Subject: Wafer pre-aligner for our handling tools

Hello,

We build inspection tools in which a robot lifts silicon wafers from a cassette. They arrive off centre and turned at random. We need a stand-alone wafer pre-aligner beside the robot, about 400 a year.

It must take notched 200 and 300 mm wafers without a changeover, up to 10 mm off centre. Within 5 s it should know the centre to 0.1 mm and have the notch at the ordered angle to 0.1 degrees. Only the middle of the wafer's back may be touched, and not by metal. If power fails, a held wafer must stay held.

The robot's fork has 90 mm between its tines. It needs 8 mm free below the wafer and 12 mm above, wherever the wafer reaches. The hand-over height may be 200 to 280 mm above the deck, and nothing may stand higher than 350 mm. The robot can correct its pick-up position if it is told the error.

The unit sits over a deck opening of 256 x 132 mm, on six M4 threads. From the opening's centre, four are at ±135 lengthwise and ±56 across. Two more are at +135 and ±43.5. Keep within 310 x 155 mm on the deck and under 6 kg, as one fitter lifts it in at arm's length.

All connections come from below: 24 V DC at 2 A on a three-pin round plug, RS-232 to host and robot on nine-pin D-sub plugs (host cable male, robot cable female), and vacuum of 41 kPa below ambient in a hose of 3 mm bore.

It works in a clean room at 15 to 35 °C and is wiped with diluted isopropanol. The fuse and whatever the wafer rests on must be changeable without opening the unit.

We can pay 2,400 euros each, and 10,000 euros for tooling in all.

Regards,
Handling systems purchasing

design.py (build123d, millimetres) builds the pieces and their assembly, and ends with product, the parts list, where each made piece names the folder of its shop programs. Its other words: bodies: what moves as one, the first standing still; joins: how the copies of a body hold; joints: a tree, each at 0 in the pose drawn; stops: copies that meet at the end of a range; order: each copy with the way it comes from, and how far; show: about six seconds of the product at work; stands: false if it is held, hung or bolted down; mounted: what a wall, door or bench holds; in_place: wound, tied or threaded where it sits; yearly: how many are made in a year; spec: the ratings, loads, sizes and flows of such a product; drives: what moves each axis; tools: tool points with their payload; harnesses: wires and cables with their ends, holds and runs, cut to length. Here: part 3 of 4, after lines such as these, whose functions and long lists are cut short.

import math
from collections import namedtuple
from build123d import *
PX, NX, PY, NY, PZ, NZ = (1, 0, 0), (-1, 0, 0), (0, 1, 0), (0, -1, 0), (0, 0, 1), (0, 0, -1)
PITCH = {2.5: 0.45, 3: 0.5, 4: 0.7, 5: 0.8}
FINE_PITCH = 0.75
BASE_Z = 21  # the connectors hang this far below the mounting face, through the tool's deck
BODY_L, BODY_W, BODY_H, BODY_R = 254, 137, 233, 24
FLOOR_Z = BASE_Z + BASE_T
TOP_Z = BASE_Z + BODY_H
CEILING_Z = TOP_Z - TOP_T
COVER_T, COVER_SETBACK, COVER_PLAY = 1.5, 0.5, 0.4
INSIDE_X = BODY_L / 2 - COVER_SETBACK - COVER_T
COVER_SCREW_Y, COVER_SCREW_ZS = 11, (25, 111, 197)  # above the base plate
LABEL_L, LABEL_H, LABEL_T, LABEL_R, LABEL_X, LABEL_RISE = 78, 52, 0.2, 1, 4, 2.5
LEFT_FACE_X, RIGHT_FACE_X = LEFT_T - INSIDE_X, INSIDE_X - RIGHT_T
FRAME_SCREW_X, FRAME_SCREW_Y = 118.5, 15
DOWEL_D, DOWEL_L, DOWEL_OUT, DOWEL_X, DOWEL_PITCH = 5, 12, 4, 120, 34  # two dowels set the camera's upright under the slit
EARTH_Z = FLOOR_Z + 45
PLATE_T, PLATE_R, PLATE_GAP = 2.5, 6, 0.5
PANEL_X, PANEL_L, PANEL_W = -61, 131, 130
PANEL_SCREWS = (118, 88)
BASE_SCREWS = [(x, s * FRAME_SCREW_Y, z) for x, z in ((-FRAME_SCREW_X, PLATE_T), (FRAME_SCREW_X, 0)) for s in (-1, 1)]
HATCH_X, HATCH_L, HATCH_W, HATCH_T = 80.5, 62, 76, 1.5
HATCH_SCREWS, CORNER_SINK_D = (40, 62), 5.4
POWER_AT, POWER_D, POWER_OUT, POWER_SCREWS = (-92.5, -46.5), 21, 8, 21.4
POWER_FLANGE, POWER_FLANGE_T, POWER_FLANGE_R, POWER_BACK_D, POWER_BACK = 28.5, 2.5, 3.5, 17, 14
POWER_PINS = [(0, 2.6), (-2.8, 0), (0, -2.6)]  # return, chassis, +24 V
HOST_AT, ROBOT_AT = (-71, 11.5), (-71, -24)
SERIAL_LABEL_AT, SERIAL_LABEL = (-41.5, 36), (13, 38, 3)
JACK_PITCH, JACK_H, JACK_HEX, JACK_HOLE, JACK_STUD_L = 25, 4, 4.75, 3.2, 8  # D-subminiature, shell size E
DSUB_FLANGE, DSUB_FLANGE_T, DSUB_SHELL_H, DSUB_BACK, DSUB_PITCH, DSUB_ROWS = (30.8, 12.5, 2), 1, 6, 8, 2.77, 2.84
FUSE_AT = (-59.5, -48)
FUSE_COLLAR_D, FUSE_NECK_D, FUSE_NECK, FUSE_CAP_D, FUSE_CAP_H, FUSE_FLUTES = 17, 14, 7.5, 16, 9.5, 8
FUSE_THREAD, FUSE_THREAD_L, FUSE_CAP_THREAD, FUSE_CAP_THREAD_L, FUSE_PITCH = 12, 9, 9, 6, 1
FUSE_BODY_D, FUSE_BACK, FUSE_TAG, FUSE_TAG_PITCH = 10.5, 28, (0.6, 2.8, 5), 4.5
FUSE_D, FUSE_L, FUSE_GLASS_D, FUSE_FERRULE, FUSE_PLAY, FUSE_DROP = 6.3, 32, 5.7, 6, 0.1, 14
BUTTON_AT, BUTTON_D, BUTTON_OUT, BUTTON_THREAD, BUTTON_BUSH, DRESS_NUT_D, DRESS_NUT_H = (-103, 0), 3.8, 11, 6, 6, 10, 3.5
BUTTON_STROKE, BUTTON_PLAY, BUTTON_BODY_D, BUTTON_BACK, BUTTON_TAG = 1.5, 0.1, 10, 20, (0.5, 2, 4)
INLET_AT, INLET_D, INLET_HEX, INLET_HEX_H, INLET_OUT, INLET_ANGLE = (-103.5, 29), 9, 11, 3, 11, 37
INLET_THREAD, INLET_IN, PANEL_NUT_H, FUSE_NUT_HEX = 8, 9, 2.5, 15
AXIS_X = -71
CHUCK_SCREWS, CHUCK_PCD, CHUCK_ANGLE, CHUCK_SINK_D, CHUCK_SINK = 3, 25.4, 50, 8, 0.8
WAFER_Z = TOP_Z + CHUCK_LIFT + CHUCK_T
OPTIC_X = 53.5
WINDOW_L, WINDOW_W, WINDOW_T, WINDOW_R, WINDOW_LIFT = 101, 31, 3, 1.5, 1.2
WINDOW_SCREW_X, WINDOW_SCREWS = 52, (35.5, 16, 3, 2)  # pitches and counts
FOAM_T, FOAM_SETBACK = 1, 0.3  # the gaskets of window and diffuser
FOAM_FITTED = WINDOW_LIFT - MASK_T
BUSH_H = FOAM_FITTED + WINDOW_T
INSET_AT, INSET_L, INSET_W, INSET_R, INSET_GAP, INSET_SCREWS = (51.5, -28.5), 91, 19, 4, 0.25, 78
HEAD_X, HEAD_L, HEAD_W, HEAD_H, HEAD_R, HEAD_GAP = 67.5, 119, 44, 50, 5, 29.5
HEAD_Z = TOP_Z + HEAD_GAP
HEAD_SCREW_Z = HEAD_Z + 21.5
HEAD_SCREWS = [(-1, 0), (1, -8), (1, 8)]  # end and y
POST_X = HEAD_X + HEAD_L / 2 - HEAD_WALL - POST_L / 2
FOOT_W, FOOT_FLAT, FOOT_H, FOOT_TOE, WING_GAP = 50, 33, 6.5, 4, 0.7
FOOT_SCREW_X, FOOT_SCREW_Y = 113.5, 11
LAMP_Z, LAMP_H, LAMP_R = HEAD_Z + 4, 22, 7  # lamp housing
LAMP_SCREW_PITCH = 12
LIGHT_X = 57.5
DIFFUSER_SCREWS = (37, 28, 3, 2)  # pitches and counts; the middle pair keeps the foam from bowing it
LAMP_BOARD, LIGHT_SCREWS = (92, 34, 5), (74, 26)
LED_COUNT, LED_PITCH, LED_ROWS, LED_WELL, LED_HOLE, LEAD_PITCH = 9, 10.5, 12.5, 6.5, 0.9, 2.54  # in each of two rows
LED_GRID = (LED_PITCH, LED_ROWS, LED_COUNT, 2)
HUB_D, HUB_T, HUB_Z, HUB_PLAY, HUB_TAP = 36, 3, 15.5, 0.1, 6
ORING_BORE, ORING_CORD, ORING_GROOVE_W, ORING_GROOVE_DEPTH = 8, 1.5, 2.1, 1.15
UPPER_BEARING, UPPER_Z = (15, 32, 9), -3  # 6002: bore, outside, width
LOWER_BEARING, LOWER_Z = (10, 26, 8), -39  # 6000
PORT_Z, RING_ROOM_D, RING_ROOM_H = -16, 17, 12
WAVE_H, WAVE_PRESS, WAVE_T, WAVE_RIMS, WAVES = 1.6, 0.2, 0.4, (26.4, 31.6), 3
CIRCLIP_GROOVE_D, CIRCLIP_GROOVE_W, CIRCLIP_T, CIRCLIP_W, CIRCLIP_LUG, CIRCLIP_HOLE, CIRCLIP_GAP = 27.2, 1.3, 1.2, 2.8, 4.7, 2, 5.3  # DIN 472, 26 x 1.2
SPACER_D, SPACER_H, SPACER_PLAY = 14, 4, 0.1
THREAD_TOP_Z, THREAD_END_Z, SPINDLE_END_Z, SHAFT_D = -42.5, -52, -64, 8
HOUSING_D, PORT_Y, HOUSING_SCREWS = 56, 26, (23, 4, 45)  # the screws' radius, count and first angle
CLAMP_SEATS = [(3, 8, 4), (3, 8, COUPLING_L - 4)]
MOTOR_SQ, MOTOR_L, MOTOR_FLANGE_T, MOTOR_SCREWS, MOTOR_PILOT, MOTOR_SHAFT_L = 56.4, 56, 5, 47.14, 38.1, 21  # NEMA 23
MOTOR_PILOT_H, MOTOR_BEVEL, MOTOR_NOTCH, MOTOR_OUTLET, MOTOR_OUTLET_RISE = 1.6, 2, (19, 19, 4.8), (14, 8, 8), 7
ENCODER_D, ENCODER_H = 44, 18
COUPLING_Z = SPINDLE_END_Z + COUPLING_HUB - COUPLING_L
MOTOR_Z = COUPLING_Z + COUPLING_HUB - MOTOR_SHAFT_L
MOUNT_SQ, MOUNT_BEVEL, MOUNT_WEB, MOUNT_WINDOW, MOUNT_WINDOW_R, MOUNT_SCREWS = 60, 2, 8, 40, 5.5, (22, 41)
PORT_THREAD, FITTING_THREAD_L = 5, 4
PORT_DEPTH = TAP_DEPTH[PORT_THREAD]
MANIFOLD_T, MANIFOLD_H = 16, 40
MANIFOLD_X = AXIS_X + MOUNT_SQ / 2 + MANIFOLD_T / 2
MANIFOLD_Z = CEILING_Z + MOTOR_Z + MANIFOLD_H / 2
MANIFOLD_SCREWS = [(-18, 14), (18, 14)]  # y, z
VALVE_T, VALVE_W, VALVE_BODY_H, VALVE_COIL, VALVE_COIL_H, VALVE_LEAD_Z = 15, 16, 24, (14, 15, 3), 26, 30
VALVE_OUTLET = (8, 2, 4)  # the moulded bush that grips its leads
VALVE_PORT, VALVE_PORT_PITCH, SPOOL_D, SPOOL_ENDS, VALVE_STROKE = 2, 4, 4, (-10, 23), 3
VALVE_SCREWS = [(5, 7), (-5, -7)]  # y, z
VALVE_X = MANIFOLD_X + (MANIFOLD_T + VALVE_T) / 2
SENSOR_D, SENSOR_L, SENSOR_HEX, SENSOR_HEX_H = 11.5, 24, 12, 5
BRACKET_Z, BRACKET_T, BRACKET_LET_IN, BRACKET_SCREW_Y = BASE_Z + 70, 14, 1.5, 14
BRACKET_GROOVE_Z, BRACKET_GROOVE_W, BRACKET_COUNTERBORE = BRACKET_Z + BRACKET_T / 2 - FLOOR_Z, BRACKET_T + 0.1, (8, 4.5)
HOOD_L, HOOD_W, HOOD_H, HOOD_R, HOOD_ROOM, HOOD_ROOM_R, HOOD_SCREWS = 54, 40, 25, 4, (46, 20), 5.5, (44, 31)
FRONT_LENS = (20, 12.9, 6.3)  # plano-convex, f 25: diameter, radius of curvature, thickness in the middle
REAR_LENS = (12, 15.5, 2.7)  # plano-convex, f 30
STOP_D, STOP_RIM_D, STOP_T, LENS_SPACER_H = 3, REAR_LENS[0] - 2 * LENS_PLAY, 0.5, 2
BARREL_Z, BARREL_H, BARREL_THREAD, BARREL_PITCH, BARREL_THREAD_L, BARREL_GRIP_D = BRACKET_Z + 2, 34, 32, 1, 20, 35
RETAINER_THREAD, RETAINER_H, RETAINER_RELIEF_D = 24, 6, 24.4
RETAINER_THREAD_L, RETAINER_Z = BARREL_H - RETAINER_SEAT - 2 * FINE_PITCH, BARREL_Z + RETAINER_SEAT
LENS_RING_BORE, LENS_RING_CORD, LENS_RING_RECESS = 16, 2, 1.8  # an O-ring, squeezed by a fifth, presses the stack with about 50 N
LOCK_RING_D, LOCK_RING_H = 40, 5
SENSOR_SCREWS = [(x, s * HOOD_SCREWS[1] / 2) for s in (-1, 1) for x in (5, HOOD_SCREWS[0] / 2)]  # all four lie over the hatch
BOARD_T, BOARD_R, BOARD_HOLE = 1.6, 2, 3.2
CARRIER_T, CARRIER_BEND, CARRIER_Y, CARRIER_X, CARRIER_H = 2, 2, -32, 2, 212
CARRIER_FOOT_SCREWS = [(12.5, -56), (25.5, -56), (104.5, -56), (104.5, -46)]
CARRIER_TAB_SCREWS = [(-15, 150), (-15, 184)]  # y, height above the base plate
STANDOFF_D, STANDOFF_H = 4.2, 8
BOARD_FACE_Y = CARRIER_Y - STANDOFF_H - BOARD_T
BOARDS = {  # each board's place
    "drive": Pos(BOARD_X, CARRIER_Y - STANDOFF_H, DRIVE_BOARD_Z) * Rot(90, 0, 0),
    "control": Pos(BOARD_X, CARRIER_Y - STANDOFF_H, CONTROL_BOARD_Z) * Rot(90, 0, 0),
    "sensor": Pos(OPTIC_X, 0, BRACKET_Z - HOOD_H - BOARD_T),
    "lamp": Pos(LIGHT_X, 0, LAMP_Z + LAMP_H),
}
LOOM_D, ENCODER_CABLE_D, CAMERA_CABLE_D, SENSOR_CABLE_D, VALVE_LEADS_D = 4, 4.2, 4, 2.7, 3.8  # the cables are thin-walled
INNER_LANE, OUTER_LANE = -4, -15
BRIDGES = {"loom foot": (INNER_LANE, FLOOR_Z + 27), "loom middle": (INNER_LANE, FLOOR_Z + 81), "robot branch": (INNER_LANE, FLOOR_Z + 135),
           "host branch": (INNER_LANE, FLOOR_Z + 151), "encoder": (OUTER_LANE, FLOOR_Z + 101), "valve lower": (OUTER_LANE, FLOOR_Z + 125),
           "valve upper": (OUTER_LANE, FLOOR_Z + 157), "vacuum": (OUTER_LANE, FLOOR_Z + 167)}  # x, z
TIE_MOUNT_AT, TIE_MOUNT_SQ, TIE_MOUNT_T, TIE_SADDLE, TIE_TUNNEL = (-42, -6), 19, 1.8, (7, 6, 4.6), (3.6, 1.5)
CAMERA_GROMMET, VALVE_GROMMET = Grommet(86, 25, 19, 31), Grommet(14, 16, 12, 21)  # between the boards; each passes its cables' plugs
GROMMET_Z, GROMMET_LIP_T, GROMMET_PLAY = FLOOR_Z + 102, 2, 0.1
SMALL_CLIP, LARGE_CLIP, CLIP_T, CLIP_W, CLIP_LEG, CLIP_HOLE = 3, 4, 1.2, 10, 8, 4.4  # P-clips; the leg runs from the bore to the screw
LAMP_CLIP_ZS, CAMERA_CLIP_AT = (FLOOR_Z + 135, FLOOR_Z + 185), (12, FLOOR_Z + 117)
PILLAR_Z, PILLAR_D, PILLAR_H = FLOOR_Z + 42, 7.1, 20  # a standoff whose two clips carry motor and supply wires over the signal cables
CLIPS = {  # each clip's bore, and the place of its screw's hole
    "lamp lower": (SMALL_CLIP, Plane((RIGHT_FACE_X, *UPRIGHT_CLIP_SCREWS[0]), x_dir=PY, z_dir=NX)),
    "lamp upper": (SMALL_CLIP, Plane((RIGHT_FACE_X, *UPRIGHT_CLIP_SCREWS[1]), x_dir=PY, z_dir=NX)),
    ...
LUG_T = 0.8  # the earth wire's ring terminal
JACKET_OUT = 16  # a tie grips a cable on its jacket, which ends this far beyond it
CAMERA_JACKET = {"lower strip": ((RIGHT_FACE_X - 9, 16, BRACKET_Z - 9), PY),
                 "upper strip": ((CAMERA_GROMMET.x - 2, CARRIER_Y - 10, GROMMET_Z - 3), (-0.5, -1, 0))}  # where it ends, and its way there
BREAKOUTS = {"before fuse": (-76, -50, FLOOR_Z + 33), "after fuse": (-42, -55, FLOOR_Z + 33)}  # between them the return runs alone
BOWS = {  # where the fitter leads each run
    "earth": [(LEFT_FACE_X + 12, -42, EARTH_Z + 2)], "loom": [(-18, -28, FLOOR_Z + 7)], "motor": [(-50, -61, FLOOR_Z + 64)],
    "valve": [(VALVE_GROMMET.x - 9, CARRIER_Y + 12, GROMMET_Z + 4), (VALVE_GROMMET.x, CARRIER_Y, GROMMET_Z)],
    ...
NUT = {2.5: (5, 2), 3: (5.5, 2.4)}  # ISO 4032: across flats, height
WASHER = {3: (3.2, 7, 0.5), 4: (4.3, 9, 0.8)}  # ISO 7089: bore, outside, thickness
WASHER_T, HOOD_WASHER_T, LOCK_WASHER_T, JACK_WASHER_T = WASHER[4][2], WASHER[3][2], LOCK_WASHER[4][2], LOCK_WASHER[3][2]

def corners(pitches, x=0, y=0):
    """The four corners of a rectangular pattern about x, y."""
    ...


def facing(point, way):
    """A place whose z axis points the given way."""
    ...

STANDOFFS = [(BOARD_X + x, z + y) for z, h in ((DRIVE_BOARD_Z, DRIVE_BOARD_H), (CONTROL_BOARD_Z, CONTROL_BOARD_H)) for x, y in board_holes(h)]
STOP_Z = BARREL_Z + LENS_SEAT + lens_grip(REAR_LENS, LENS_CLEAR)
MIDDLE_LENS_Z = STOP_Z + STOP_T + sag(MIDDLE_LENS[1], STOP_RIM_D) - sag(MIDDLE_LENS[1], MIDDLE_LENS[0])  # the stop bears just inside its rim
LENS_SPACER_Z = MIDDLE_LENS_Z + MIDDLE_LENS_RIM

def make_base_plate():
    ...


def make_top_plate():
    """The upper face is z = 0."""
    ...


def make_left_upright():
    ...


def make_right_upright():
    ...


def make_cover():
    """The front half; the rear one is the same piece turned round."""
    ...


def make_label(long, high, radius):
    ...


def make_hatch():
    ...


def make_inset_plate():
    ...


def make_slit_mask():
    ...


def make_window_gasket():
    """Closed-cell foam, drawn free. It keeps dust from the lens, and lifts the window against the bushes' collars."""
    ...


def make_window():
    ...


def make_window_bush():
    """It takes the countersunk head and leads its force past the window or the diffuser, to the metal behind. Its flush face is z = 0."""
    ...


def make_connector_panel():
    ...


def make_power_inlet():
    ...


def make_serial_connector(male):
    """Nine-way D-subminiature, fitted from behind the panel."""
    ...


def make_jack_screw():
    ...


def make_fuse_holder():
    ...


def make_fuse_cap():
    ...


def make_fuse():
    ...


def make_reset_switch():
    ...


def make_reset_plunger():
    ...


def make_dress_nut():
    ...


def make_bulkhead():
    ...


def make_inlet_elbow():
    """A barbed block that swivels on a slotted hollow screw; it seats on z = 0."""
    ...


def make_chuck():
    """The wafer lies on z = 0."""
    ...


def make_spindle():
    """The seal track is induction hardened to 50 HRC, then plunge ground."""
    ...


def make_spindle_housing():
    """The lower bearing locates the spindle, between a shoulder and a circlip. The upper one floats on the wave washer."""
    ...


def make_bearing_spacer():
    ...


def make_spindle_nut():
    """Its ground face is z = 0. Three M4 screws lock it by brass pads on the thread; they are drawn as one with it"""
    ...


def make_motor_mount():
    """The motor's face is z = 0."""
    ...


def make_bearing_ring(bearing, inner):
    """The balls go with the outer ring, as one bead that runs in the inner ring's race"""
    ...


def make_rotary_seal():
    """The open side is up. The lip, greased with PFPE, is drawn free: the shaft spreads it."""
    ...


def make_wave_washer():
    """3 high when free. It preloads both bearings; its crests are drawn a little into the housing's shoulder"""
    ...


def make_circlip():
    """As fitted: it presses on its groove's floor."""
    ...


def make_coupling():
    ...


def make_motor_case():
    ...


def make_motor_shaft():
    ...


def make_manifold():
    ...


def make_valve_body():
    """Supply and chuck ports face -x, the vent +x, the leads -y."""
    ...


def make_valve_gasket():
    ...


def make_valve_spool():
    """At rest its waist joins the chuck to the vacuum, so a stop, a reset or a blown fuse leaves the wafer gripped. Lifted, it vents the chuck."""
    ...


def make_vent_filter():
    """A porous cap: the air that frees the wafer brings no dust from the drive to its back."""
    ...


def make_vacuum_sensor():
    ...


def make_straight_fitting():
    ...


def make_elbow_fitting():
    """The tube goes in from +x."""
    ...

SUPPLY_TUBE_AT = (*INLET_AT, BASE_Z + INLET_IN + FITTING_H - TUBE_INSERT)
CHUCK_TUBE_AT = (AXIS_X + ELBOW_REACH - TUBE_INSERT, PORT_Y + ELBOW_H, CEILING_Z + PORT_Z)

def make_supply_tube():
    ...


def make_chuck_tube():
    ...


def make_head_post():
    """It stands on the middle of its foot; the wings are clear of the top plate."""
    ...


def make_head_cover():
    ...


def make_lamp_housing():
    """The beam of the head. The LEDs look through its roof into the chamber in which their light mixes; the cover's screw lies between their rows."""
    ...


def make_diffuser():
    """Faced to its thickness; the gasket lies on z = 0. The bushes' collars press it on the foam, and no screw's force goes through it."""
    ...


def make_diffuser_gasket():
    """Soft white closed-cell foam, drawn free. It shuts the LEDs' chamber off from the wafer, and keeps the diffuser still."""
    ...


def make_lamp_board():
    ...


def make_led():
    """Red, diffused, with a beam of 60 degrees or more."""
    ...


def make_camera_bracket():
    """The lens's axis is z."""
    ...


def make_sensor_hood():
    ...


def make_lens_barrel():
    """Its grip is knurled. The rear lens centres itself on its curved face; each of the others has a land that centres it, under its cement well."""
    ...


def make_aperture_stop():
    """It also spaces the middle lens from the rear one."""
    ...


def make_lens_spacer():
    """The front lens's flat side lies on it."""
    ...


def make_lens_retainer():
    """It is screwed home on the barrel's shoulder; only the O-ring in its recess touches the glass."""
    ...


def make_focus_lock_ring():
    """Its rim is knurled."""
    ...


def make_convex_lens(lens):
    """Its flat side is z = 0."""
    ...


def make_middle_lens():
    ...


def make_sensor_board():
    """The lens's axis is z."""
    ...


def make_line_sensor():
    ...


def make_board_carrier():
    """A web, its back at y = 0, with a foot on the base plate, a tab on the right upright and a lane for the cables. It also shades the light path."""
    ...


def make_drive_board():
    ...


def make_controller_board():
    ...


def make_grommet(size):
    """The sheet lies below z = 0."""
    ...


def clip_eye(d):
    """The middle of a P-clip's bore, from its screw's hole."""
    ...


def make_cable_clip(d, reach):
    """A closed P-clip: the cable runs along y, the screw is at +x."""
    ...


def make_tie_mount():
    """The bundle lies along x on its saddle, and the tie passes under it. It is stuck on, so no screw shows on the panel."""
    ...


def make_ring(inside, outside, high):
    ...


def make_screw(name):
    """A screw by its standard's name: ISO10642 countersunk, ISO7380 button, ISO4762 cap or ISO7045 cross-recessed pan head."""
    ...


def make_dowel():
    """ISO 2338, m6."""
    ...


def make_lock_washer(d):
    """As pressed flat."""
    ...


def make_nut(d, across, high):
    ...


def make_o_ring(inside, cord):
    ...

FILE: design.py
# Each group of screws: its standard part, and the places of its copies.
# Those of chuck, housing, mount, coupling, motor and diffuser are bought with a nylon locking patch, and drawn plain
SCREWS = {
    "Base screw": ("ISO10642 M4x16", [facing((x, y, BASE_Z + z), NZ) for x, y, z in BASE_SCREWS]),
    "Top screw": ("ISO10642 M4x16", [Pos(-FRAME_SCREW_X, s * FRAME_SCREW_Y, TOP_Z) for s in (-1, 1)]),
    "Cover screw": ("ISO7380 M3x8", [facing((e * (INSIDE_X + COVER_T), s * COVER_SCREW_Y, FLOOR_Z + z), (e, 0, 0))
                                     for e in (-1, 1) for s in (-1, 1) for z in COVER_SCREW_ZS]),
    "Hatch screw": ("ISO7045 M3x6", [facing((x, y, BASE_Z), NZ) for x, y in corners(HATCH_SCREWS, HATCH_X)]),
    "Panel screw": ("ISO10642 M3x6", [facing((x, y, BASE_Z), NZ) for x, y in corners(PANEL_SCREWS, PANEL_X)]),
    "Inlet screw": ("ISO4762 M2.5x8", [facing((x, y, BASE_Z), NZ) for x, y in corners((POWER_SCREWS, POWER_SCREWS), *POWER_AT)]),
    "Inset screw": ("ISO10642 M3x8", [Pos(INSET_AT[0] + s * INSET_SCREWS / 2, INSET_AT[1], TOP_Z) for s in (-1, 1)]),
    "Window screw": ("ISO10642 M2.5x10", [Pos(WINDOW_SCREW_X, 0, TOP_Z + WINDOW_LIFT + WINDOW_T) * p for p in GridLocations(*WINDOW_SCREWS)]),
    "Chuck screw": ("ISO10642 M3x10", [Pos(AXIS_X, 0, WAFER_Z - CHUCK_SINK) * p for p in PolarLocations(CHUCK_PCD / 2, CHUCK_SCREWS, CHUCK_ANGLE)]),
    "Housing screw": ("ISO10642 M3x16", [Pos(AXIS_X, 0, TOP_Z) * p for p in PolarLocations(*HOUSING_SCREWS)]),
    "Mount screw": ("ISO4762 M4x16", [facing((x, y, CEILING_Z + LOWER_Z - MOUNT_WEB), NZ) for x, y in corners(MOUNT_SCREWS, AXIS_X)]),
    "Coupling screw": ("ISO4762 M3x10", [Pos(AXIS_X, 0, CEILING_Z + COUPLING_Z) * Rot(0, 0, 90) * facing(at, PX) for at in CLAMP_SEATS]),
    "Motor screw": ("ISO4762 M4x12", [facing((x, y, CEILING_Z + MOTOR_Z - MOTOR_FLANGE_T), NZ) for x, y in corners((MOTOR_SCREWS, MOTOR_SCREWS), AXIS_X)]),
    "Manifold screw": ("ISO4762 M3x25", [facing((MANIFOLD_X + MANIFOLD_T / 2, y, MANIFOLD_Z + z), PX) for y, z in MANIFOLD_SCREWS]),
    "Valve screw": ("ISO4762 M2.5x20", [facing((VALVE_X + VALVE_T / 2, y, MANIFOLD_Z + z), PX) for y, z in VALVE_SCREWS]),
    "Post screw": ("ISO7380 M4x25", [Pos(FOOT_SCREW_X, s * FOOT_SCREW_Y, TOP_Z + FOOT_H + WASHER_T + LOCK_WASHER_T) for s in (-1, 1)]),
    "Beam screw": ("ISO4762 M3x20", [Pos(POST_X + s * LAMP_SCREW_PITCH / 2, 0, LAMP_Z + LAMP_H) for s in (-1, 1)]),
    "Head screw": ("ISO10642 M3x8", [facing((HEAD_X + s * HEAD_L / 2, y, HEAD_SCREW_Z), (s, 0, 0)) for s, y in HEAD_SCREWS]),
    "Diffuser screw": ("ISO10642 M2.5x8", [p * facing((LIGHT_X, 0, LAMP_Z - BUSH_H), NZ) for p in GridLocations(*DIFFUSER_SCREWS)]),
    "Lamp board screw": ("ISO7380 M3x6", [Pos(x, y, LAMP_Z + LAMP_H + BOARD_T) for x, y in corners(LIGHT_SCREWS, LIGHT_X)]),
    "Bracket screw": ("ISO4762 M4x20", [facing((INSIDE_X - BRACKET_COUNTERBORE[1], s * BRACKET_SCREW_Y, BRACKET_Z + BRACKET_T / 2), PX) for s in (-1, 1)]),
    "Hood screw": ("ISO4762 M3x20", [Pos(x, y, BRACKET_Z + BRACKET_T + HOOD_WASHER_T) for x, y in corners(HOOD_SCREWS, OPTIC_X)]),
    "Sensor board screw": ("ISO7380 M3x8", [facing((OPTIC_X + x, y, BRACKET_Z - HOOD_H - BOARD_T), NZ) for x, y in SENSOR_SCREWS]),
    "Carrier screw": ("ISO7380 M3x6", [Pos(x, y, FLOOR_Z + CARRIER_T) for x, y in CARRIER_FOOT_SCREWS]
                      + [facing((RIGHT_FACE_X - CARRIER_T, y, FLOOR_Z + z), NX) for y, z in CARRIER_TAB_SCREWS]),
    "Board screw": ("ISO7380 M3x6", [facing((x, BOARD_FACE_Y, z), NY) for x, z in STANDOFFS]),
    "Clip screw": ("ISO7380 M4x10", [place.location * Pos(0, 0, 2 * CLIP_T + WASHER_T) for name, (_, place) in CLIPS.items() if name != "motor"]),
    "Earth screw": ("ISO7380 M4x10", [facing((LEFT_FACE_X + LUG_T + LOCK_WASHER_T, 0, EARTH_Z), PX)]),
}


def screws(group):
    name, places = SCREWS[group]
    screw = make_screw(name)
    return [place * screw for place in places]


def clips(d):
    reach = -clip_eye(d).X
    clip = make_cable_clip(d, reach)
    return [place.location * Pos(-reach, 0) * clip for size, place in CLIPS.values() if size == d]


if __name__ == "__main__":
    flip = Rot(180, 0, 0)
    cartridge = Pos(AXIS_X, 0, CEILING_Z)
    jacks = [(x, y + s * JACK_PITCH / 2) for x, y in (HOST_AT, ROBOT_AT) for s in (-1, 1)]
    cover, seal, led = make_cover(), make_rotary_seal(), make_led()
    straight, elbow, jack_screw = make_straight_fitting(), make_elbow_fitting(), make_jack_screw()
    jack_nut, inlet_nut, standoff = make_nut(3, *NUT[3]), make_nut(2.5, *NUT[2.5]), make_ring(3, STANDOFF_D, STANDOFF_H)
    washer, hood_washer, lock_washer, jack_washer = make_ring(*WASHER[4]), make_ring(*WASHER[3]), make_lock_washer(4), make_lock_washer(3)
    dowel, window_bush = make_dowel(), make_window_bush()
    assembly = Compound(children=[
        Pos(0, 0, BASE_Z) * make_base_plate(),  # Base plate-1
        Pos(-INSIDE_X, 0, FLOOR_Z) * make_left_upright(),  # Left upright-1
        Pos(INSIDE_X, 0, FLOOR_Z) * make_right_upright(),  # Right upright-1
        *[Pos(DOWEL_X, s * DOWEL_PITCH / 2, CEILING_Z + DOWEL_OUT - DOWEL_L) * dowel for s in (-1, 1)],  # Dowel
        Pos(0, 0, TOP_Z) * make_top_plate(),  # Top plate-1
        *[Pos(0, 0, FLOOR_Z) * Rot(0, 0, turn) * cover for turn in (0, 180)],  # Cover
        Pos(LABEL_X, COVER_SETBACK - BODY_W / 2, FLOOR_Z + LABEL_RISE + LABEL_H / 2) * Rot(90, 0, 0) * make_label(LABEL_L, LABEL_H, LABEL_R),  # Label-1
        Pos(HATCH_X, 0, BASE_Z) * make_hatch(),  # Hatch-1
        Pos(*INSET_AT, TOP_Z - PLATE_T) * make_inset_plate(),  # Inset plate-1
        Pos(OPTIC_X, 0, TOP_Z) * make_slit_mask(),  # Slit mask-1
        Pos(OPTIC_X, 0, TOP_Z + WINDOW_LIFT - FOAM_T) * make_window_gasket(),  # Window gasket-1
        Pos(OPTIC_X, 0, TOP_Z + WINDOW_LIFT) * make_window(),  # Window-1
        *[place * window_bush for place in SCREWS["Window screw"][1] + SCREWS["Diffuser screw"][1]],  # Window bush

        Pos(PANEL_X, 0, BASE_Z) * make_connector_panel(),  # Connector panel-1
        Pos(*SERIAL_LABEL_AT, BASE_Z - LABEL_T) * make_label(*SERIAL_LABEL),  # Serial label-1
        Pos(*POWER_AT, BASE_Z) * make_power_inlet(),  # Power inlet-1
        *[Pos(x, y, BASE_Z + PLATE_T + POWER_FLANGE_T) * inlet_nut for x, y in corners((POWER_SCREWS, POWER_SCREWS), *POWER_AT)],  # Inlet nut
        Pos(*HOST_AT, BASE_Z) * make_serial_connector(male=False),  # Host connector-1
        Pos(*ROBOT_AT, BASE_Z) * make_serial_connector(male=True),  # Robot connector-1
        *[Pos(x, y, BASE_Z) * flip * jack_screw for x, y in jacks],  # Jack screw
        *[Pos(x, y, BASE_Z + PLATE_T + DSUB_FLANGE_T) * jack_washer for x, y in jacks],  # Jack washer
        *[Pos(x, y, BASE_Z + PLATE_T + DSUB_FLANGE_T + JACK_WASHER_T) * jack_nut for x, y in jacks],  # Jack nut
        Pos(*FUSE_AT, BASE_Z) * make_fuse_holder(),  # Fuse holder-1
        Pos(*FUSE_AT, BASE_Z + PLATE_T) * Rot(0, 0, 30) * make_nut(FUSE_THREAD, FUSE_NUT_HEX, PANEL_NUT_H),  # Fuse holder nut-1
        Pos(*FUSE_AT, BASE_Z - FUSE_DROP) * make_fuse(),  # Fuse-1
        Pos(*FUSE_AT, BASE_Z) * make_fuse_cap(),  # Fuse cap-1
        Pos(*BUTTON_AT, BASE_Z) * make_reset_switch(),  # Reset switch-1
        Pos(*BUTTON_AT, BASE_Z) * make_reset_plunger(),  # Reset plunger-1
        Pos(*BUTTON_AT, BASE_Z) * make_dress_nut(),  # Dress nut-1
        Pos(*INLET_AT, BASE_Z) * make_bulkhead(),  # Bulkhead-1
        Pos(*INLET_AT, BASE_Z + PLATE_T) * make_nut(INLET_THREAD, INLET_HEX, PANEL_NUT_H),  # Bulkhead nut-1
        Pos(*INLET_AT, BASE_Z - INLET_OUT) * Rot(0, 0, INLET_ANGLE) * flip * make_inlet_elbow(),  # Inlet elbow-1

        Pos(AXIS_X, 0, WAFER_Z) * Rot(0, 0, CHUCK_ANGLE) * make_chuck(),  # Chuck-1
        cartridge * Pos(0, 0, HUB_Z - ORING_GROOVE_DEPTH / 2) * make_o_ring(ORING_BORE, ORING_CORD),  # O-ring-1
        cartridge * Rot(0, 0, CHUCK_ANGLE) * make_spindle(),  # Spindle-1
        cartridge * make_spindle_housing(),  # Spindle housing-1
        cartridge * Pos(0, 0, UPPER_Z) * make_bearing_ring(UPPER_BEARING, inner=True),  # Upper inner ring-1
        cartridge * Pos(0, 0, UPPER_Z) * make_bearing_ring(UPPER_BEARING, inner=False),  # Upper outer ring-1
        cartridge * Pos(0, 0, LOWER_Z) * make_bearing_ring(LOWER_BEARING, inner=True),  # Lower inner ring-1
        cartridge * Pos(0, 0, LOWER_Z) * make_bearing_ring(LOWER_BEARING, inner=False),  # Lower outer ring-1
        cartridge * Pos(0, 0, PORT_Z + RING_ROOM_H / 2) * seal,  # Rotary seal-1
        cartridge * Pos(0, 0, PORT_Z - RING_ROOM_H / 2) * flip * seal,  # Rotary seal-2
        cartridge * Pos(0, 0, UPPER_Z - WAVE_H - WAVE_PRESS) * make_wave_washer(),  # Wave washer-1
        cartridge * Pos(0, 0, LOWER_Z - CIRCLIP_T) * make_circlip(),  # Circlip-1
        cartridge * Pos(0, 0, LOWER_Z - SPACER_H) * make_bearing_spacer(),  # Bearing spacer-1
        cartridge * Pos(0, 0, LOWER_Z - SPACER_H) * flip * make_spindle_nut(),  # Spindle nut-1
        cartridge * Pos(0, 0, COUPLING_Z) * Rot(0, 0, 90) * make_coupling(),  # Coupling-1
        cartridge * Pos(0, 0, MOTOR_Z) * make_motor_mount(),  # Motor mount-1
        cartridge * Pos(0, 0, MOTOR_Z) * make_motor_case(),  # Motor case-1
        cartridge * Pos(0, 0, MOTOR_Z) * make_motor_shaft(),  # Motor shaft-1

        Pos(MANIFOLD_X, 0, MANIFOLD_Z) * make_manifold(),  # Manifold-1
        Pos(VALVE_X, 0, MANIFOLD_Z) * make_valve_body(),  # Valve body-1
        Pos(VALVE_X, 0, MANIFOLD_Z) * make_valve_spool(),  # Valve spool-1
        Plane((VALVE_X - VALVE_T / 2, 0, MANIFOLD_Z - VALVE_PORT_PITCH / 2), x_dir=PZ, z_dir=PX).location * make_valve_gasket(),  # Valve gasket-1
        facing((VALVE_X + VALVE_T / 2, 0, MANIFOLD_Z + VALVE_PORT_PITCH), PX) * make_vent_filter(),  # Vent filter-1
        facing((MANIFOLD_X, -PORT_Y, MANIFOLD_Z), NY) * make_vacuum_sensor(),  # Vacuum sensor-1
        Pos(*INLET_AT, BASE_Z + INLET_IN) * straight,  # Straight fitting-1
        Pos(MANIFOLD_X, 0, MANIFOLD_Z - MANIFOLD_H / 2) * flip * straight,  # Straight fitting-2
        Plane((MANIFOLD_X, PORT_Y, MANIFOLD_Z), x_dir=PZ, z_dir=PY).location * elbow,  # Elbow fitting-1
        Plane((AXIS_X, PORT_Y, CEILING_Z + PORT_Z), x_dir=PX, z_dir=PY).location * elbow,  # Elbow fitting-2
        Pos(SUPPLY_TUBE_AT) * make_supply_tube(),  # Supply tube-1
        Pos(CHUCK_TUBE_AT) * make_chuck_tube(),  # Chuck tube-1

        Pos(POST_X, 0, TOP_Z) * make_head_post(),  # Head post-1
        *[Pos(FOOT_SCREW_X, s * FOOT_SCREW_Y, TOP_Z + FOOT_H) * washer for s in (-1, 1)],  # Washer
        *[Pos(FOOT_SCREW_X, s * FOOT_SCREW_Y, TOP_Z + FOOT_H + WASHER_T) * lock_washer for s in (-1, 1)],  # Lock washer
        Pos(HEAD_X, 0, LAMP_Z) * make_lamp_housing(),  # Lamp housing-1
        Pos(LIGHT_X, 0, LAMP_Z - FOAM_FITTED) * make_diffuser_gasket(),  # Diffuser gasket-1
        Pos(LIGHT_X, 0, LAMP_Z - FOAM_FITTED) * flip * make_diffuser(),  # Diffuser-1
        BOARDS["lamp"] * make_lamp_board(),  # Lamp board-1
        *[BOARDS["lamp"] * place * flip * led for place in GridLocations(*LED_GRID)],  # LED
        Pos(HEAD_X, 0, HEAD_Z) * make_head_cover(),  # Head cover-1

        Pos(OPTIC_X, 0, BRACKET_Z) * make_camera_bracket(),  # Camera bracket-1
        Pos(OPTIC_X, 0, BRACKET_Z - HOOD_H) * make_sensor_hood(),  # Sensor hood-1
        *[Pos(x, y, BRACKET_Z + BRACKET_T) * hood_washer for x, y in corners(HOOD_SCREWS, OPTIC_X)],  # Hood washer
        BOARDS["sensor"] * make_sensor_board(),  # Sensor board-1
        Pos(OPTIC_X, 0, BRACKET_Z - HOOD_H) * make_line_sensor(),  # Line sensor-1
        Pos(OPTIC_X, 0, BARREL_Z) * make_lens_barrel(),  # Lens barrel-1
        Pos(OPTIC_X, 0, BRACKET_Z + BRACKET_T) * make_focus_lock_ring(),  # Focus lock ring-1
        Pos(OPTIC_X, 0, STOP_Z) * flip * make_convex_lens(REAR_LENS),  # Rear lens-1
        Pos(OPTIC_X, 0, STOP_Z) * make_aperture_stop(),  # Aperture stop-1
        Pos(OPTIC_X, 0, MIDDLE_LENS_Z) * make_middle_lens(),  # Middle lens-1
        Pos(OPTIC_X, 0, LENS_SPACER_Z) * make_lens_spacer(),  # Lens spacer-1
        Pos(OPTIC_X, 0, LENS_SPACER_Z + LENS_SPACER_H) * make_convex_lens(FRONT_LENS),  # Front lens-1
        Pos(OPTIC_X, 0, RETAINER_Z + LENS_RING_RECESS - 0.4 * LENS_RING_CORD) * make_o_ring(LENS_RING_BORE, LENS_RING_CORD),  # Lens O-ring-1
        Pos(OPTIC_X, 0, RETAINER_Z) * make_lens_retainer(),  # Lens retainer-1

        Pos(0, CARRIER_Y, FLOOR_Z) * make_board_carrier(),  # Board carrier-1
        *[facing((x, CARRIER_Y, z), NY) * standoff for x, z in STANDOFFS],  # Standoff
        BOARDS["drive"] * make_drive_board(),  # Drive board-1
        BOARDS["control"] * make_controller_board(),  # Controller board-1
        facing((CAMERA_GROMMET.x, CARRIER_Y, GROMMET_Z), PY) * make_grommet(CAMERA_GROMMET),  # Grommet-1
        facing((VALVE_GROMMET.x, CARRIER_Y, GROMMET_Z), PY) * make_grommet(VALVE_GROMMET),  # Small grommet-1
        facing((OUTER_LANE, CARRIER_Y, PILLAR_Z), NY) * make_ring(4, PILLAR_D, PILLAR_H),  # Clip standoff-1
        *clips(SMALL_CLIP),  # Cable clip
        *clips(LARGE_CLIP),  # Harness clip
        *[place * Pos(0, 0, -WASHER_T) * washer for place in SCREWS["Clip screw"][1]],  # Clip washer
        Pos(*TIE_MOUNT_AT, BASE_Z + PLATE_T) * make_tie_mount(),  # Tie mount-1
        facing((LEFT_FACE_X + LUG_T, 0, EARTH_Z), PX) * lock_washer,  # Lock washer-3

        *screws("Base screw"),  # Base screw
        *screws("Top screw"),  # Top screw
        *screws("Cover screw"),  # Cover screw
        *screws("Hatch screw"),  # Hatch screw
        *screws("Panel screw"),  # Panel screw
        *screws("Inlet screw"),  # Inlet screw
        *screws("Inset screw"),  # Inset screw
        *screws("Window screw"),  # Window screw
        *screws("Chuck screw"),  # Chuck screw
        *screws("Housing screw"),  # Housing screw
        *screws("Mount screw"),  # Mount screw
        *screws("Coupling screw"),  # Coupling screw
        *screws("Motor screw"),  # Motor screw
        *screws("Manifold screw"),  # Manifold screw
        *screws("Valve screw"),  # Valve screw
        *screws("Post screw"),  # Post screw
        *screws("Beam screw"),  # Beam screw
        *screws("Head screw"),  # Head screw
        *screws("Diffuser screw"),  # Diffuser screw
        *screws("Lamp board screw"),  # Lamp board screw
        *screws("Bracket screw"),  # Bracket screw
        *screws("Hood screw"),  # Hood screw
        *screws("Sensor board screw"),  # Sensor board screw
        *screws("Carrier screw"),  # Carrier screw
        *screws("Board screw"),  # Board screw
        *screws("Clip screw"),  # Clip screw
        *screws("Earth screw"),  # Earth screw
    ])


# ---------------------------------------------------------------- the product
PLATE, SHEET, STAINLESS, SHAFT_STEEL = "aluminium 6061-T6", "aluminium 5052-H32", "stainless steel 303", "stainless steel 420"
NATURAL, BLACK = "anodised aluminium", "black anodised"
MOTOR = "hybrid servo motor NEMA 23, 56 x 56, 24 V 20 W, 0.5 N m, with encoder of 5000 lines"
VALVE = "latching solenoid valve 3/2 for vacuum, 16 wide, manifold mount, two coils with a common plus, 24 V DC 1.5 W"
BEARING_6002 = "deep groove ball bearing 6002-2RZ, 15 x 32 x 9, with PFPE clean-room grease"
BEARING_6000 = "deep groove ball bearing 6000-2RZ, 10 x 26 x 8, with PFPE clean-room grease"
SWITCH = "miniature push button switch, momentary, bush M6 x 0.75, 30 V 1 A"


def made(name, material, finish, **more):
    return {name: {"folder": name.lower().replace(" ", "_"), "material": material, "finish": finish, **more}}


def bought(name, what, material, finish, grams, **more):
    return {name: {"bought": what, "material": material, "finish": finish, "grams": grams, **more}}


def thread(male, d, pitch, start, end):
    return {"male": male, "d": d, "pitch": pitch, "from": [0, 0, start], "to": [0, 0, end]}


def copies(name, count, after=0):
    return [f"{name}-{after + k + 1}" for k in range(count)]


def put(what, way, travel):
    return {"put": [what] if isinstance(what, str) else what, "from": list(way), "travel": travel}


def screw_in(group):
    """A step for each side from which this group's screws come."""
    name, places = SCREWS[group]
    sides = {}
    for k, place in enumerate(places):
        sides.setdefault(tuple(round(v) for v in place.z_axis.direction), []).append(f"{group}-{k + 1}")
    return [put(names, way, int(name.split("x")[1]) + 1) for way, names in sides.items()]


PORT_STUD = [thread(True, PORT_THREAD, PITCH[PORT_THREAD], 0, -FITTING_THREAD_L)]  # each has its own sealing ring, drawn as one with it
WINDOW_BUSHES = copies("Window bush", math.prod(WINDOW_SCREWS[2:]))
DIFFUSER_BUSHES = copies("Window bush", math.prod(DIFFUSER_SCREWS[2:]), after=len(WINDOW_BUSHES))


# ---------------------------------------------------------------- wiring
def plug(board, ref, **more):
    return {"board": f"{board} board-1", "ref": ref, **more}


def soldered(part, at, height, pins):
    """Cups or tags of a part on the connector panel: one wire in each, under a shrink sleeve."""
    places = {str(pin): Vector(*at, BASE_Z + height) + offset for pin, offset in pins.items()}
    return {"on": part, "by": "solder", "at": sum(places.values(), Vector()) / len(places), "out": PZ, "pins": places}


def serial_port(part, at, male):
    return soldered(part, at, PLATE_T + DSUB_BACK, {pin: (-DSUB_ROWS / 2, (3 - pin if male else pin - 3) * DSUB_PITCH) for pin in SERIAL_PINS})


def own_lead(unit, *at):
    return {"on": unit, "by": "lead", "at": at, "out": NY, "row": PX}


def jacket_end(at, along):
    return {"by": "strip", "at": at, "along": along}

def on_bridge(bridge, d, behind=False):
    x, z = BRIDGES[bridge]
    return Vector(x, CARRIER_Y + d / 2 if behind else CARRIER_Y - CARRIER_T - d / 2, z)


def tie(bridge, d, behind=False, **more):
    return {"tie": "Board carrier-1", "at": on_bridge(bridge, d, behind), "along": PZ, **more}


def clipped(copy, name):
    d, place = CLIPS[name]
    return {"by": copy, "at": place.from_local_coords(clip_eye(d)), "along": place.y_dir, "after": copy}


def tied(first, *bridges):
    """A stretch that lies straight on the carrier, from tie to tie."""
    run = [first]
    for bridge in bridges:
        run += [abs(BRIDGES[bridge][1] - BRIDGES[run[-1]][1]), bridge]
    return run


def twisted(*via):
    return {"via": list(via), "cover": "twisted"}


def wires(start, end, size, *cores):
    """Wires from pin 1 on, each to the pin of the same number: net, colour, amps."""
    return [[net, f"{start}.{pin}", f"{end}.{pin}", f"{size} {colour}", amps] for pin, (net, colour, amps) in enumerate(cores, 1)]


def serial_wires(port, *colours):
    nets = (f"{port.upper()}_RXD", f"{port.upper()}_TXD", "GND")
    return [[net, f"{port} port.{pin}", f"{port}.{way}", f"AWG26 {colour}", SIGNAL]
            for way, (pin, net, colour) in enumerate(zip(SERIAL_PINS, nets, colours), 1)]


def jacketed(kind, d, start, end, cores):
    return {"kind": kind, "d": d, "from": start, "to": end,
            "cores": [[net, str(pin), str(pin), colour, amps] for pin, (net, colour, amps) in enumerate(cores, 1)]}


SUPPLY_A, PHASE_A, COIL_A, LAMP_A, ENCODER_A, CAMERA_A, SENSOR_A, SIGNAL = 2, 1.2, 0.063, 0.03, 0.09, 0.1, 0.015, 0.01  # amps
SERIAL_PINS = (2, 3, 5)  # TIA-574: RxD, TxD and ground, on both ports
ENCODER_CORES = [("ENCODER_A", "yellow", SIGNAL), ("ENCODER_B", "green", SIGNAL), ("ENCODER_Z", "white", SIGNAL), ("GND", "black", ENCODER_A),
                 ("+5V", "red", ENCODER_A), ("GND", "drain", 0)]  # a screen's drain wire is sleeved, and has the last pin to itself
CAMERA_CORES = [("+5V", "red", CAMERA_A), ("GND", "black", CAMERA_A), ("CLOCK", "yellow", SIGNAL), ("START", "orange", SIGNAL), ("EDGE", "green", SIGNAL),
                ("LEVEL", "blue", SIGNAL), ("VIDEO", "white", SIGNAL), ("GND", "drain", 0)]
SENSOR_CORES = [("+24V", "brown", SENSOR_A), ("PRESSURE", "black", SIGNAL), ("GND", "blue", SENSOR_A)]
MOTOR_END_Z = CEILING_Z + MOTOR_Z - MOTOR_L
PANEL_LOADED, PANEL_IN, DECK_ON = "Tie mount-1", "Panel screw-1", "Top screw-1"

# Supply: 24 V DC, 2 A at most, from the host tool, whose stop button and interlocks cut it. The drive board makes 5 V, 0.6 A from it.
# The thinnest wire behind the 2 A fuse, AWG26, carries 2.5 A. Each load has the harness of its name; none crosses a joint.
#   supply: inlet pin 3 -> fuse -> drive J1, pin 1 -> drive J1              earth: inlet pin 2 -> a ring under the earth screw
#   motor, two phases of 1.2 A: the bridges, drive J2                       valve, 24 V 63 mA for 30 ms: two switches, drive J3
#   encoder, 5 V 90 mA: controller J4                                       vacuum sensor, 24 V 15 mA: controller J8
#   camera, 5 V 100 mA: sensor board J1 -> controller J2                    lamp, 24 V 30 mA: lamp board J1 -> controller J3
#   panel loom: robot and host ports, RS-232, and the reset button -> controller J5, J6, J7
#   link, drive J4 -> controller J1: 24 V, return, 5 V, grip, vent, the two phase currents, the four pulses for the bridges
HARNESSES = [
    {"name": "Supply", "after": PANEL_LOADED,
     "ends": {"inlet": soldered("Power inlet-1", POWER_AT, POWER_BACK, {1: POWER_PINS[0], 3: POWER_PINS[2]}),
              "fuse tip": soldered("Fuse holder-1", FUSE_AT, FUSE_BACK, {1: (0, 0)}),
              "fuse side": soldered("Fuse holder-1", FUSE_AT, FUSE_BACK, {2: (FUSE_TAG_PITCH, 0)}),
              "drive": plug("Drive", "J1", after=PANEL_IN)},
     "holds": {**{name: {"at": at, "along": PX} for name, at in BREAKOUTS.items()}, "clip": clipped("Harness clip-3", "supply")},
     "runs": [twisted("inlet", 32, "before fuse"), ["before fuse", 23, "fuse tip"], ["before fuse", 36, "after fuse"], ["fuse side", 20, "after fuse"],
              twisted("after fuse", 28, "clip", 31, "drive")],
     "wires": [["UNFUSED", "inlet.3", "fuse tip.1", "AWG20 red", SUPPLY_A], ["INLET", "fuse side.2", "drive.1", "AWG20 red", SUPPLY_A],
               ["GND", "inlet.1", "drive.2", "AWG20 black", SUPPLY_A]]},
    {"name": "Earth", "after": PANEL_LOADED,  # of the panel's wires it has the most slack, so it is the last to part
     "ends": {"inlet": soldered("Power inlet-1", POWER_AT, POWER_BACK, {2: POWER_PINS[1]}),
              "frame": {"on": "Left upright-1", "by": "ring M4", "at": [LEFT_FACE_X, 0, EARTH_Z], "out": NY, "row": PX, "after": PANEL_IN}},
     "runs": [["inlet", 80, *BOWS["earth"], "frame"]],
     "wires": [["PE", "inlet.2", "frame.1", "AWG18 green-yellow"]]},
    {"name": "Panel loom", "after": PANEL_LOADED,  # the tie on the panel takes any pull off the solder cups
     "ends": {"host port": serial_port("Host connector-1", HOST_AT, male=False), "robot port": serial_port("Robot connector-1", ROBOT_AT, male=True),
              "button": soldered("Reset switch-1", BUTTON_AT, BUTTON_BACK, {1: (-LEAD_PITCH / 2, 0), 2: (LEAD_PITCH / 2, 0)}),
              **{name: plug("Controller", ref, after=PANEL_IN) for name, ref in (("robot", "J5"), ("host", "J6"), ("reset", "J7"))}},
     "holds": {"panel": {"tie": "Tie mount-1", "at": [*TIE_MOUNT_AT, BASE_Z + PLATE_T + TIE_SADDLE[2] + LOOM_D / 2], "along": PX},
               **{name: tie(name, LOOM_D, after=PANEL_IN) for name in ("loom foot", "loom middle", "robot branch", "host branch")}},
     "runs": [twisted("host port", 45, "panel"), twisted("robot port", 45, "panel"), twisted("button", 75, "panel"),
              {"via": ["panel", 64, *BOWS["loom"], *tied("loom foot", "loom middle", "robot branch")], "cover": "braid"},
              twisted("robot branch", 42, "robot"), twisted(*tied("robot branch", "host branch"), 42, "host"), twisted("host branch", 50, "reset")],
     "wires": [*serial_wires("host", "blue", "grey", "black"), *serial_wires("robot", "brown", "orange", "black"),
               *wires("button", "reset", "AWG26", ("BUTTON", "white", SIGNAL), ("GND", "black", SIGNAL))]},
    {"name": "Motor", "after": DECK_ON,
     "ends": {"motor": own_lead("Motor case-1", AXIS_X, -(MOTOR_SQ + MOTOR_OUTLET[1]) / 2, MOTOR_END_Z + MOTOR_OUTLET_RISE), "drive": plug("Drive", "J2")},
     "holds": {"clip": clipped("Harness clip-2", "motor")},
     "runs": [twisted("motor", 80, *BOWS["motor"], "clip", 35, "drive")],
     "wires": wires("motor", "drive", "AWG22", ("A1", "black", PHASE_A), ("A2", "green", PHASE_A), ("B1", "red", PHASE_A), ("B2", "blue", PHASE_A))},
    {"name": "Encoder", "after": DECK_ON,
     "ends": {"encoder": own_lead("Motor case-1", AXIS_X, -(ENCODER_D + MOTOR_OUTLET[1]) / 2, MOTOR_END_Z - ENCODER_H / 2),
              "strip": jacket_end(on_bridge("encoder", ENCODER_CABLE_D) + (0, 0, JACKET_OUT), PZ), "control": plug("Controller", "J4")},
     "holds": {"tie": tie("encoder", ENCODER_CABLE_D)},
     "runs": [["encoder", 100, "tie", JACKET_OUT, "strip"], twisted("strip", 46, "control")],
     "cables": [jacketed("5x0.14 screened cable", ENCODER_CABLE_D, "encoder", "strip", ENCODER_CORES)],
     "wires": wires("strip", "control", "AWG26", *ENCODER_CORES)},
    {"name": "Valve", "after": DECK_ON,
     "ends": {"valve": own_lead("Valve body-1", VALVE_X, -VALVE_COIL[1] / 2 - VALVE_OUTLET[1], MANIFOLD_Z + VALVE_LEAD_Z),
              "drive": plug("Drive", "J3", keyed="from its grommet it doesn't reach the vacuum sensor's header")},
     "holds": {name: tie(name, VALVE_LEADS_D, behind=True) for name in ("valve upper", "valve lower")},
     "runs": [{"via": ["valve", 32, *tied("valve upper", "valve lower"), 95, *BOWS["valve"], "drive"], "cover": "sleeve"}],
     "wires": wires("valve", "drive", "AWG24", ("GRIP_COIL", "black", COIL_A), ("+24V", "red", COIL_A), ("VENT_COIL", "white", COIL_A))},
    {"name": "Vacuum sensor", "after": DECK_ON,
     "ends": {"sensor": own_lead("Vacuum sensor-1", MANIFOLD_X, -PORT_Y - SENSOR_L, MANIFOLD_Z),
              "strip": jacket_end(on_bridge("vacuum", SENSOR_CABLE_D) + (0, 0, JACKET_OUT), PZ),
              "control": plug("Controller", "J8", keyed="from its tie it doesn't reach the valve's header")},
     "holds": {"tie": tie("vacuum", SENSOR_CABLE_D)},
     "runs": [["sensor", 66, "tie", JACKET_OUT, "strip"], twisted("strip", 48, "control")],
     "cables": [jacketed("3x0.14 cable", SENSOR_CABLE_D, "sensor", "strip", SENSOR_CORES)],
     "wires": wires("strip", "control", "AWG26", *SENSOR_CORES)},
    {"name": "Link", "after": "Board screw-1",  # pin for pin, so it goes in either way up
     "ends": {"drive": plug("Drive", "J4"), "control": plug("Controller", "J1")},
     "runs": [{"via": ["drive", 58, *BOWS["link"], "control"], "cover": "bonded"}],
     "wires": wires("drive", "control", "AWG24", ("+24V", "red", 0.05), ("GND", "black", 0.65), ("+5V", "orange", 0.6),
                    *[(net, "grey", SIGNAL) for net in "GRIP VENT A_CURRENT B_CURRENT A_PUSH A_PULL B_PUSH B_PULL".split()])},
    {"name": "Camera", "after": "Line sensor-1",  # its loop behind the bracket lets the sensor board down, to be unplugged at the hatch
     "ends": {"sensor": plug("Sensor", "J1"), **{name: jacket_end(*end) for name, end in CAMERA_JACKET.items()},
              "control": plug("Controller", "J2", after="Bracket screw-1")},
     "holds": {"clip": clipped("Harness clip-1", "camera")},
     "runs": [["sensor", 27, "lower strip", 95, *BOWS["camera"], "clip", 61, "upper strip", 50, "control"]],
     "cables": [jacketed("7x0.14 screened cable", CAMERA_CABLE_D, "lower strip", "upper strip", CAMERA_CORES)],
     "wires": wires("sensor", "lower strip", "AWG26", *CAMERA_CORES) + wires("upper strip", "control", "AWG26", *CAMERA_CORES)},
    {"name": "Lamp", "after": "Beam screw-1",  # its contacts go up the post before they are put in the plug
     "ends": {"lamp": plug("Lamp", "J1", fitted_in_place=True), "control": plug("Controller", "J3")},
     "holds": {"upper": clipped("Cable clip-2", "lamp upper"), "lower": clipped("Cable clip-1", "lamp lower")},
     "runs": [{"via": ["lamp", 137, *BOWS["post"], "upper", LAMP_CLIP_ZS[1] - LAMP_CLIP_ZS[0], "lower", 88, *BOWS["lamp"], "control"], "cover": "sleeve"}],
     "wires": wires("lamp", "control", "AWG24 PTFE", ("+24V", "red", LAMP_A), ("LAMP_RETURN", "black", LAMP_A))},
]

product = {
    "name": "wafer pre-aligner",
    "yearly": 400,
    "pieces": {
        **made("Base plate", PLATE, NATURAL),
        **made("Top plate", PLATE, NATURAL),
        **made("Left upright", PLATE, NATURAL),
        **made("Right upright", PLATE, NATURAL),
        **made("Cover", SHEET, NATURAL),
        **made("Hatch", SHEET, NATURAL),
        **made("Inset plate", SHEET, NATURAL),
        **made("Slit mask", SHEET, BLACK),
        **made("Window gasket", "foam", "black rubber"),
        **made("Window", "PC", "clear"),
        **made("Window bush", STAINLESS, "stainless steel"),
        **made("Connector panel", SHEET, NATURAL),
        **made("Chuck", "PEI", "#d98a2b clear plastic"),
        **made("Spindle", SHAFT_STEEL, "stainless steel", threads=[thread(True, LOWER_BEARING[0], FINE_PITCH, THREAD_END_Z, THREAD_TOP_Z)]),
        **made("Spindle housing", PLATE, NATURAL),
        **made("Bearing spacer", STAINLESS, "stainless steel"),
        **made("Motor mount", PLATE, NATURAL),
        **made("Manifold", PLATE, NATURAL),
        **made("Head post", PLATE, NATURAL),
        **made("Head cover", PLATE, NATURAL),
        **made("Lamp housing", PLATE, NATURAL),
        **made("Diffuser", "PC", "opal white plastic"),
        **made("Diffuser gasket", "foam", "white rubber"),
        **made("Lamp board", "FR4", "green plastic"),
        **made("Camera bracket", PLATE, BLACK, threads=[thread(False, BARREL_THREAD, BARREL_PITCH, BRACKET_T, 0)]),
        **made("Sensor hood", PLATE, BLACK),
        **made("Lens barrel", PLATE, BLACK, threads=[thread(True, BARREL_THREAD, BARREL_PITCH, 0, BARREL_THREAD_L),
                                                     thread(False, RETAINER_THREAD, FINE_PITCH, BARREL_H, BARREL_H - RETAINER_THREAD_L)]),
        **made("Focus lock ring", PLATE, BLACK, threads=[thread(False, BARREL_THREAD, BARREL_PITCH, 0, LOCK_RING_H)]),
        **made("Aperture stop", SHEET, BLACK),
        **made("Lens spacer", PLATE, BLACK),
        **made("Lens retainer", PLATE, BLACK, threads=[thread(True, RETAINER_THREAD, FINE_PITCH, 0, RETAINER_H)]),
        **made("Sensor board", "FR4", "green plastic"),
        **made("Board carrier", SHEET, BLACK),
        **made("Drive board", "FR4", "green plastic"),
        **made("Controller board", "FR4", "green plastic"),
        **bought("Label", "self-adhesive polyester rating label 78 x 52", "PET", "white plastic", 1),
        **bought("Serial label", "self-adhesive polyester label 38 x 13", "PET", "light grey plastic", 0.1),
        **bought("Power inlet", "circular flange connector, 3 pins, 24 V 5 A", "PA6", "black plastic", 9),
        **bought("Host connector", "D-sub connector, 9 way, female, solder cups", "steel", "nickel", 7, inside="black plastic"),
        **bought("Robot connector", "D-sub connector, 9 way, male, solder cups", "steel", "nickel", 6, inside="black plastic"),
        **bought("Jack screw", "D-sub jack screw, 4-40 socket, stud M3 x 8", "brass", "nickel", 1, threads=[thread(True, 3, PITCH[3], 0, -JACK_STUD_L)]),
        **bought("Fuse holder", "panel fuse holder for 6.3 x 32, M12 x 1, 10 A", "bakelite", "black plastic", 7,
                 threads=[thread(True, FUSE_THREAD, FUSE_PITCH, 0, FUSE_THREAD_L),
                          thread(False, FUSE_CAP_THREAD, FUSE_PITCH, -FUSE_NECK, FUSE_CAP_THREAD_L + FUSE_PITCH - FUSE_NECK)]),
        **bought("Fuse cap", "fluted screw cap of the panel fuse holder", "bakelite", "black plastic", 4,
                 threads=[thread(True, FUSE_CAP_THREAD, FUSE_PITCH, -FUSE_NECK, FUSE_CAP_THREAD_L - FUSE_NECK)]),
        **bought("Fuse holder nut", "hex lock nut M12x1, 15 across flats, 2.5 high", "brass", "nickel", 1.9,
                 threads=[thread(False, FUSE_THREAD, FUSE_PITCH, 0, PANEL_NUT_H)]),
        **bought("Fuse", "cartridge fuse 6.3 x 32, 2 A slow", "glass", "clear", 2),
        **bought("Reset switch", SWITCH, "brass", "nickel", 5, threads=[thread(True, BUTTON_THREAD, FINE_PITCH, PLATE_T, -BUTTON_BUSH)]),
        **bought("Reset plunger", SWITCH, "PA6", "white plastic", 0.3),
        **bought("Dress nut", "round dress nut M6 x 0.75", "brass", "nickel", 1.2, threads=[thread(False, BUTTON_THREAD, FINE_PITCH, 0, -DRESS_NUT_H)]),
        **bought("Bulkhead", "bulkhead fitting M8 x 0.75, M5 ports", "brass", "brass", 8,
                 threads=[thread(True, INLET_THREAD, FINE_PITCH, 0, INLET_IN), thread(False, PORT_THREAD, PITCH[PORT_THREAD], INLET_IN, INLET_IN - PORT_DEPTH),
                          thread(False, PORT_THREAD, PITCH[PORT_THREAD], -INLET_OUT, PORT_DEPTH - INLET_OUT)]),
        **bought("Bulkhead nut", "hex panel nut M8 x 0.75, 11 across flats", "brass", "brass", 1.1,
                 threads=[thread(False, INLET_THREAD, FINE_PITCH, 0, PANEL_NUT_H)]),
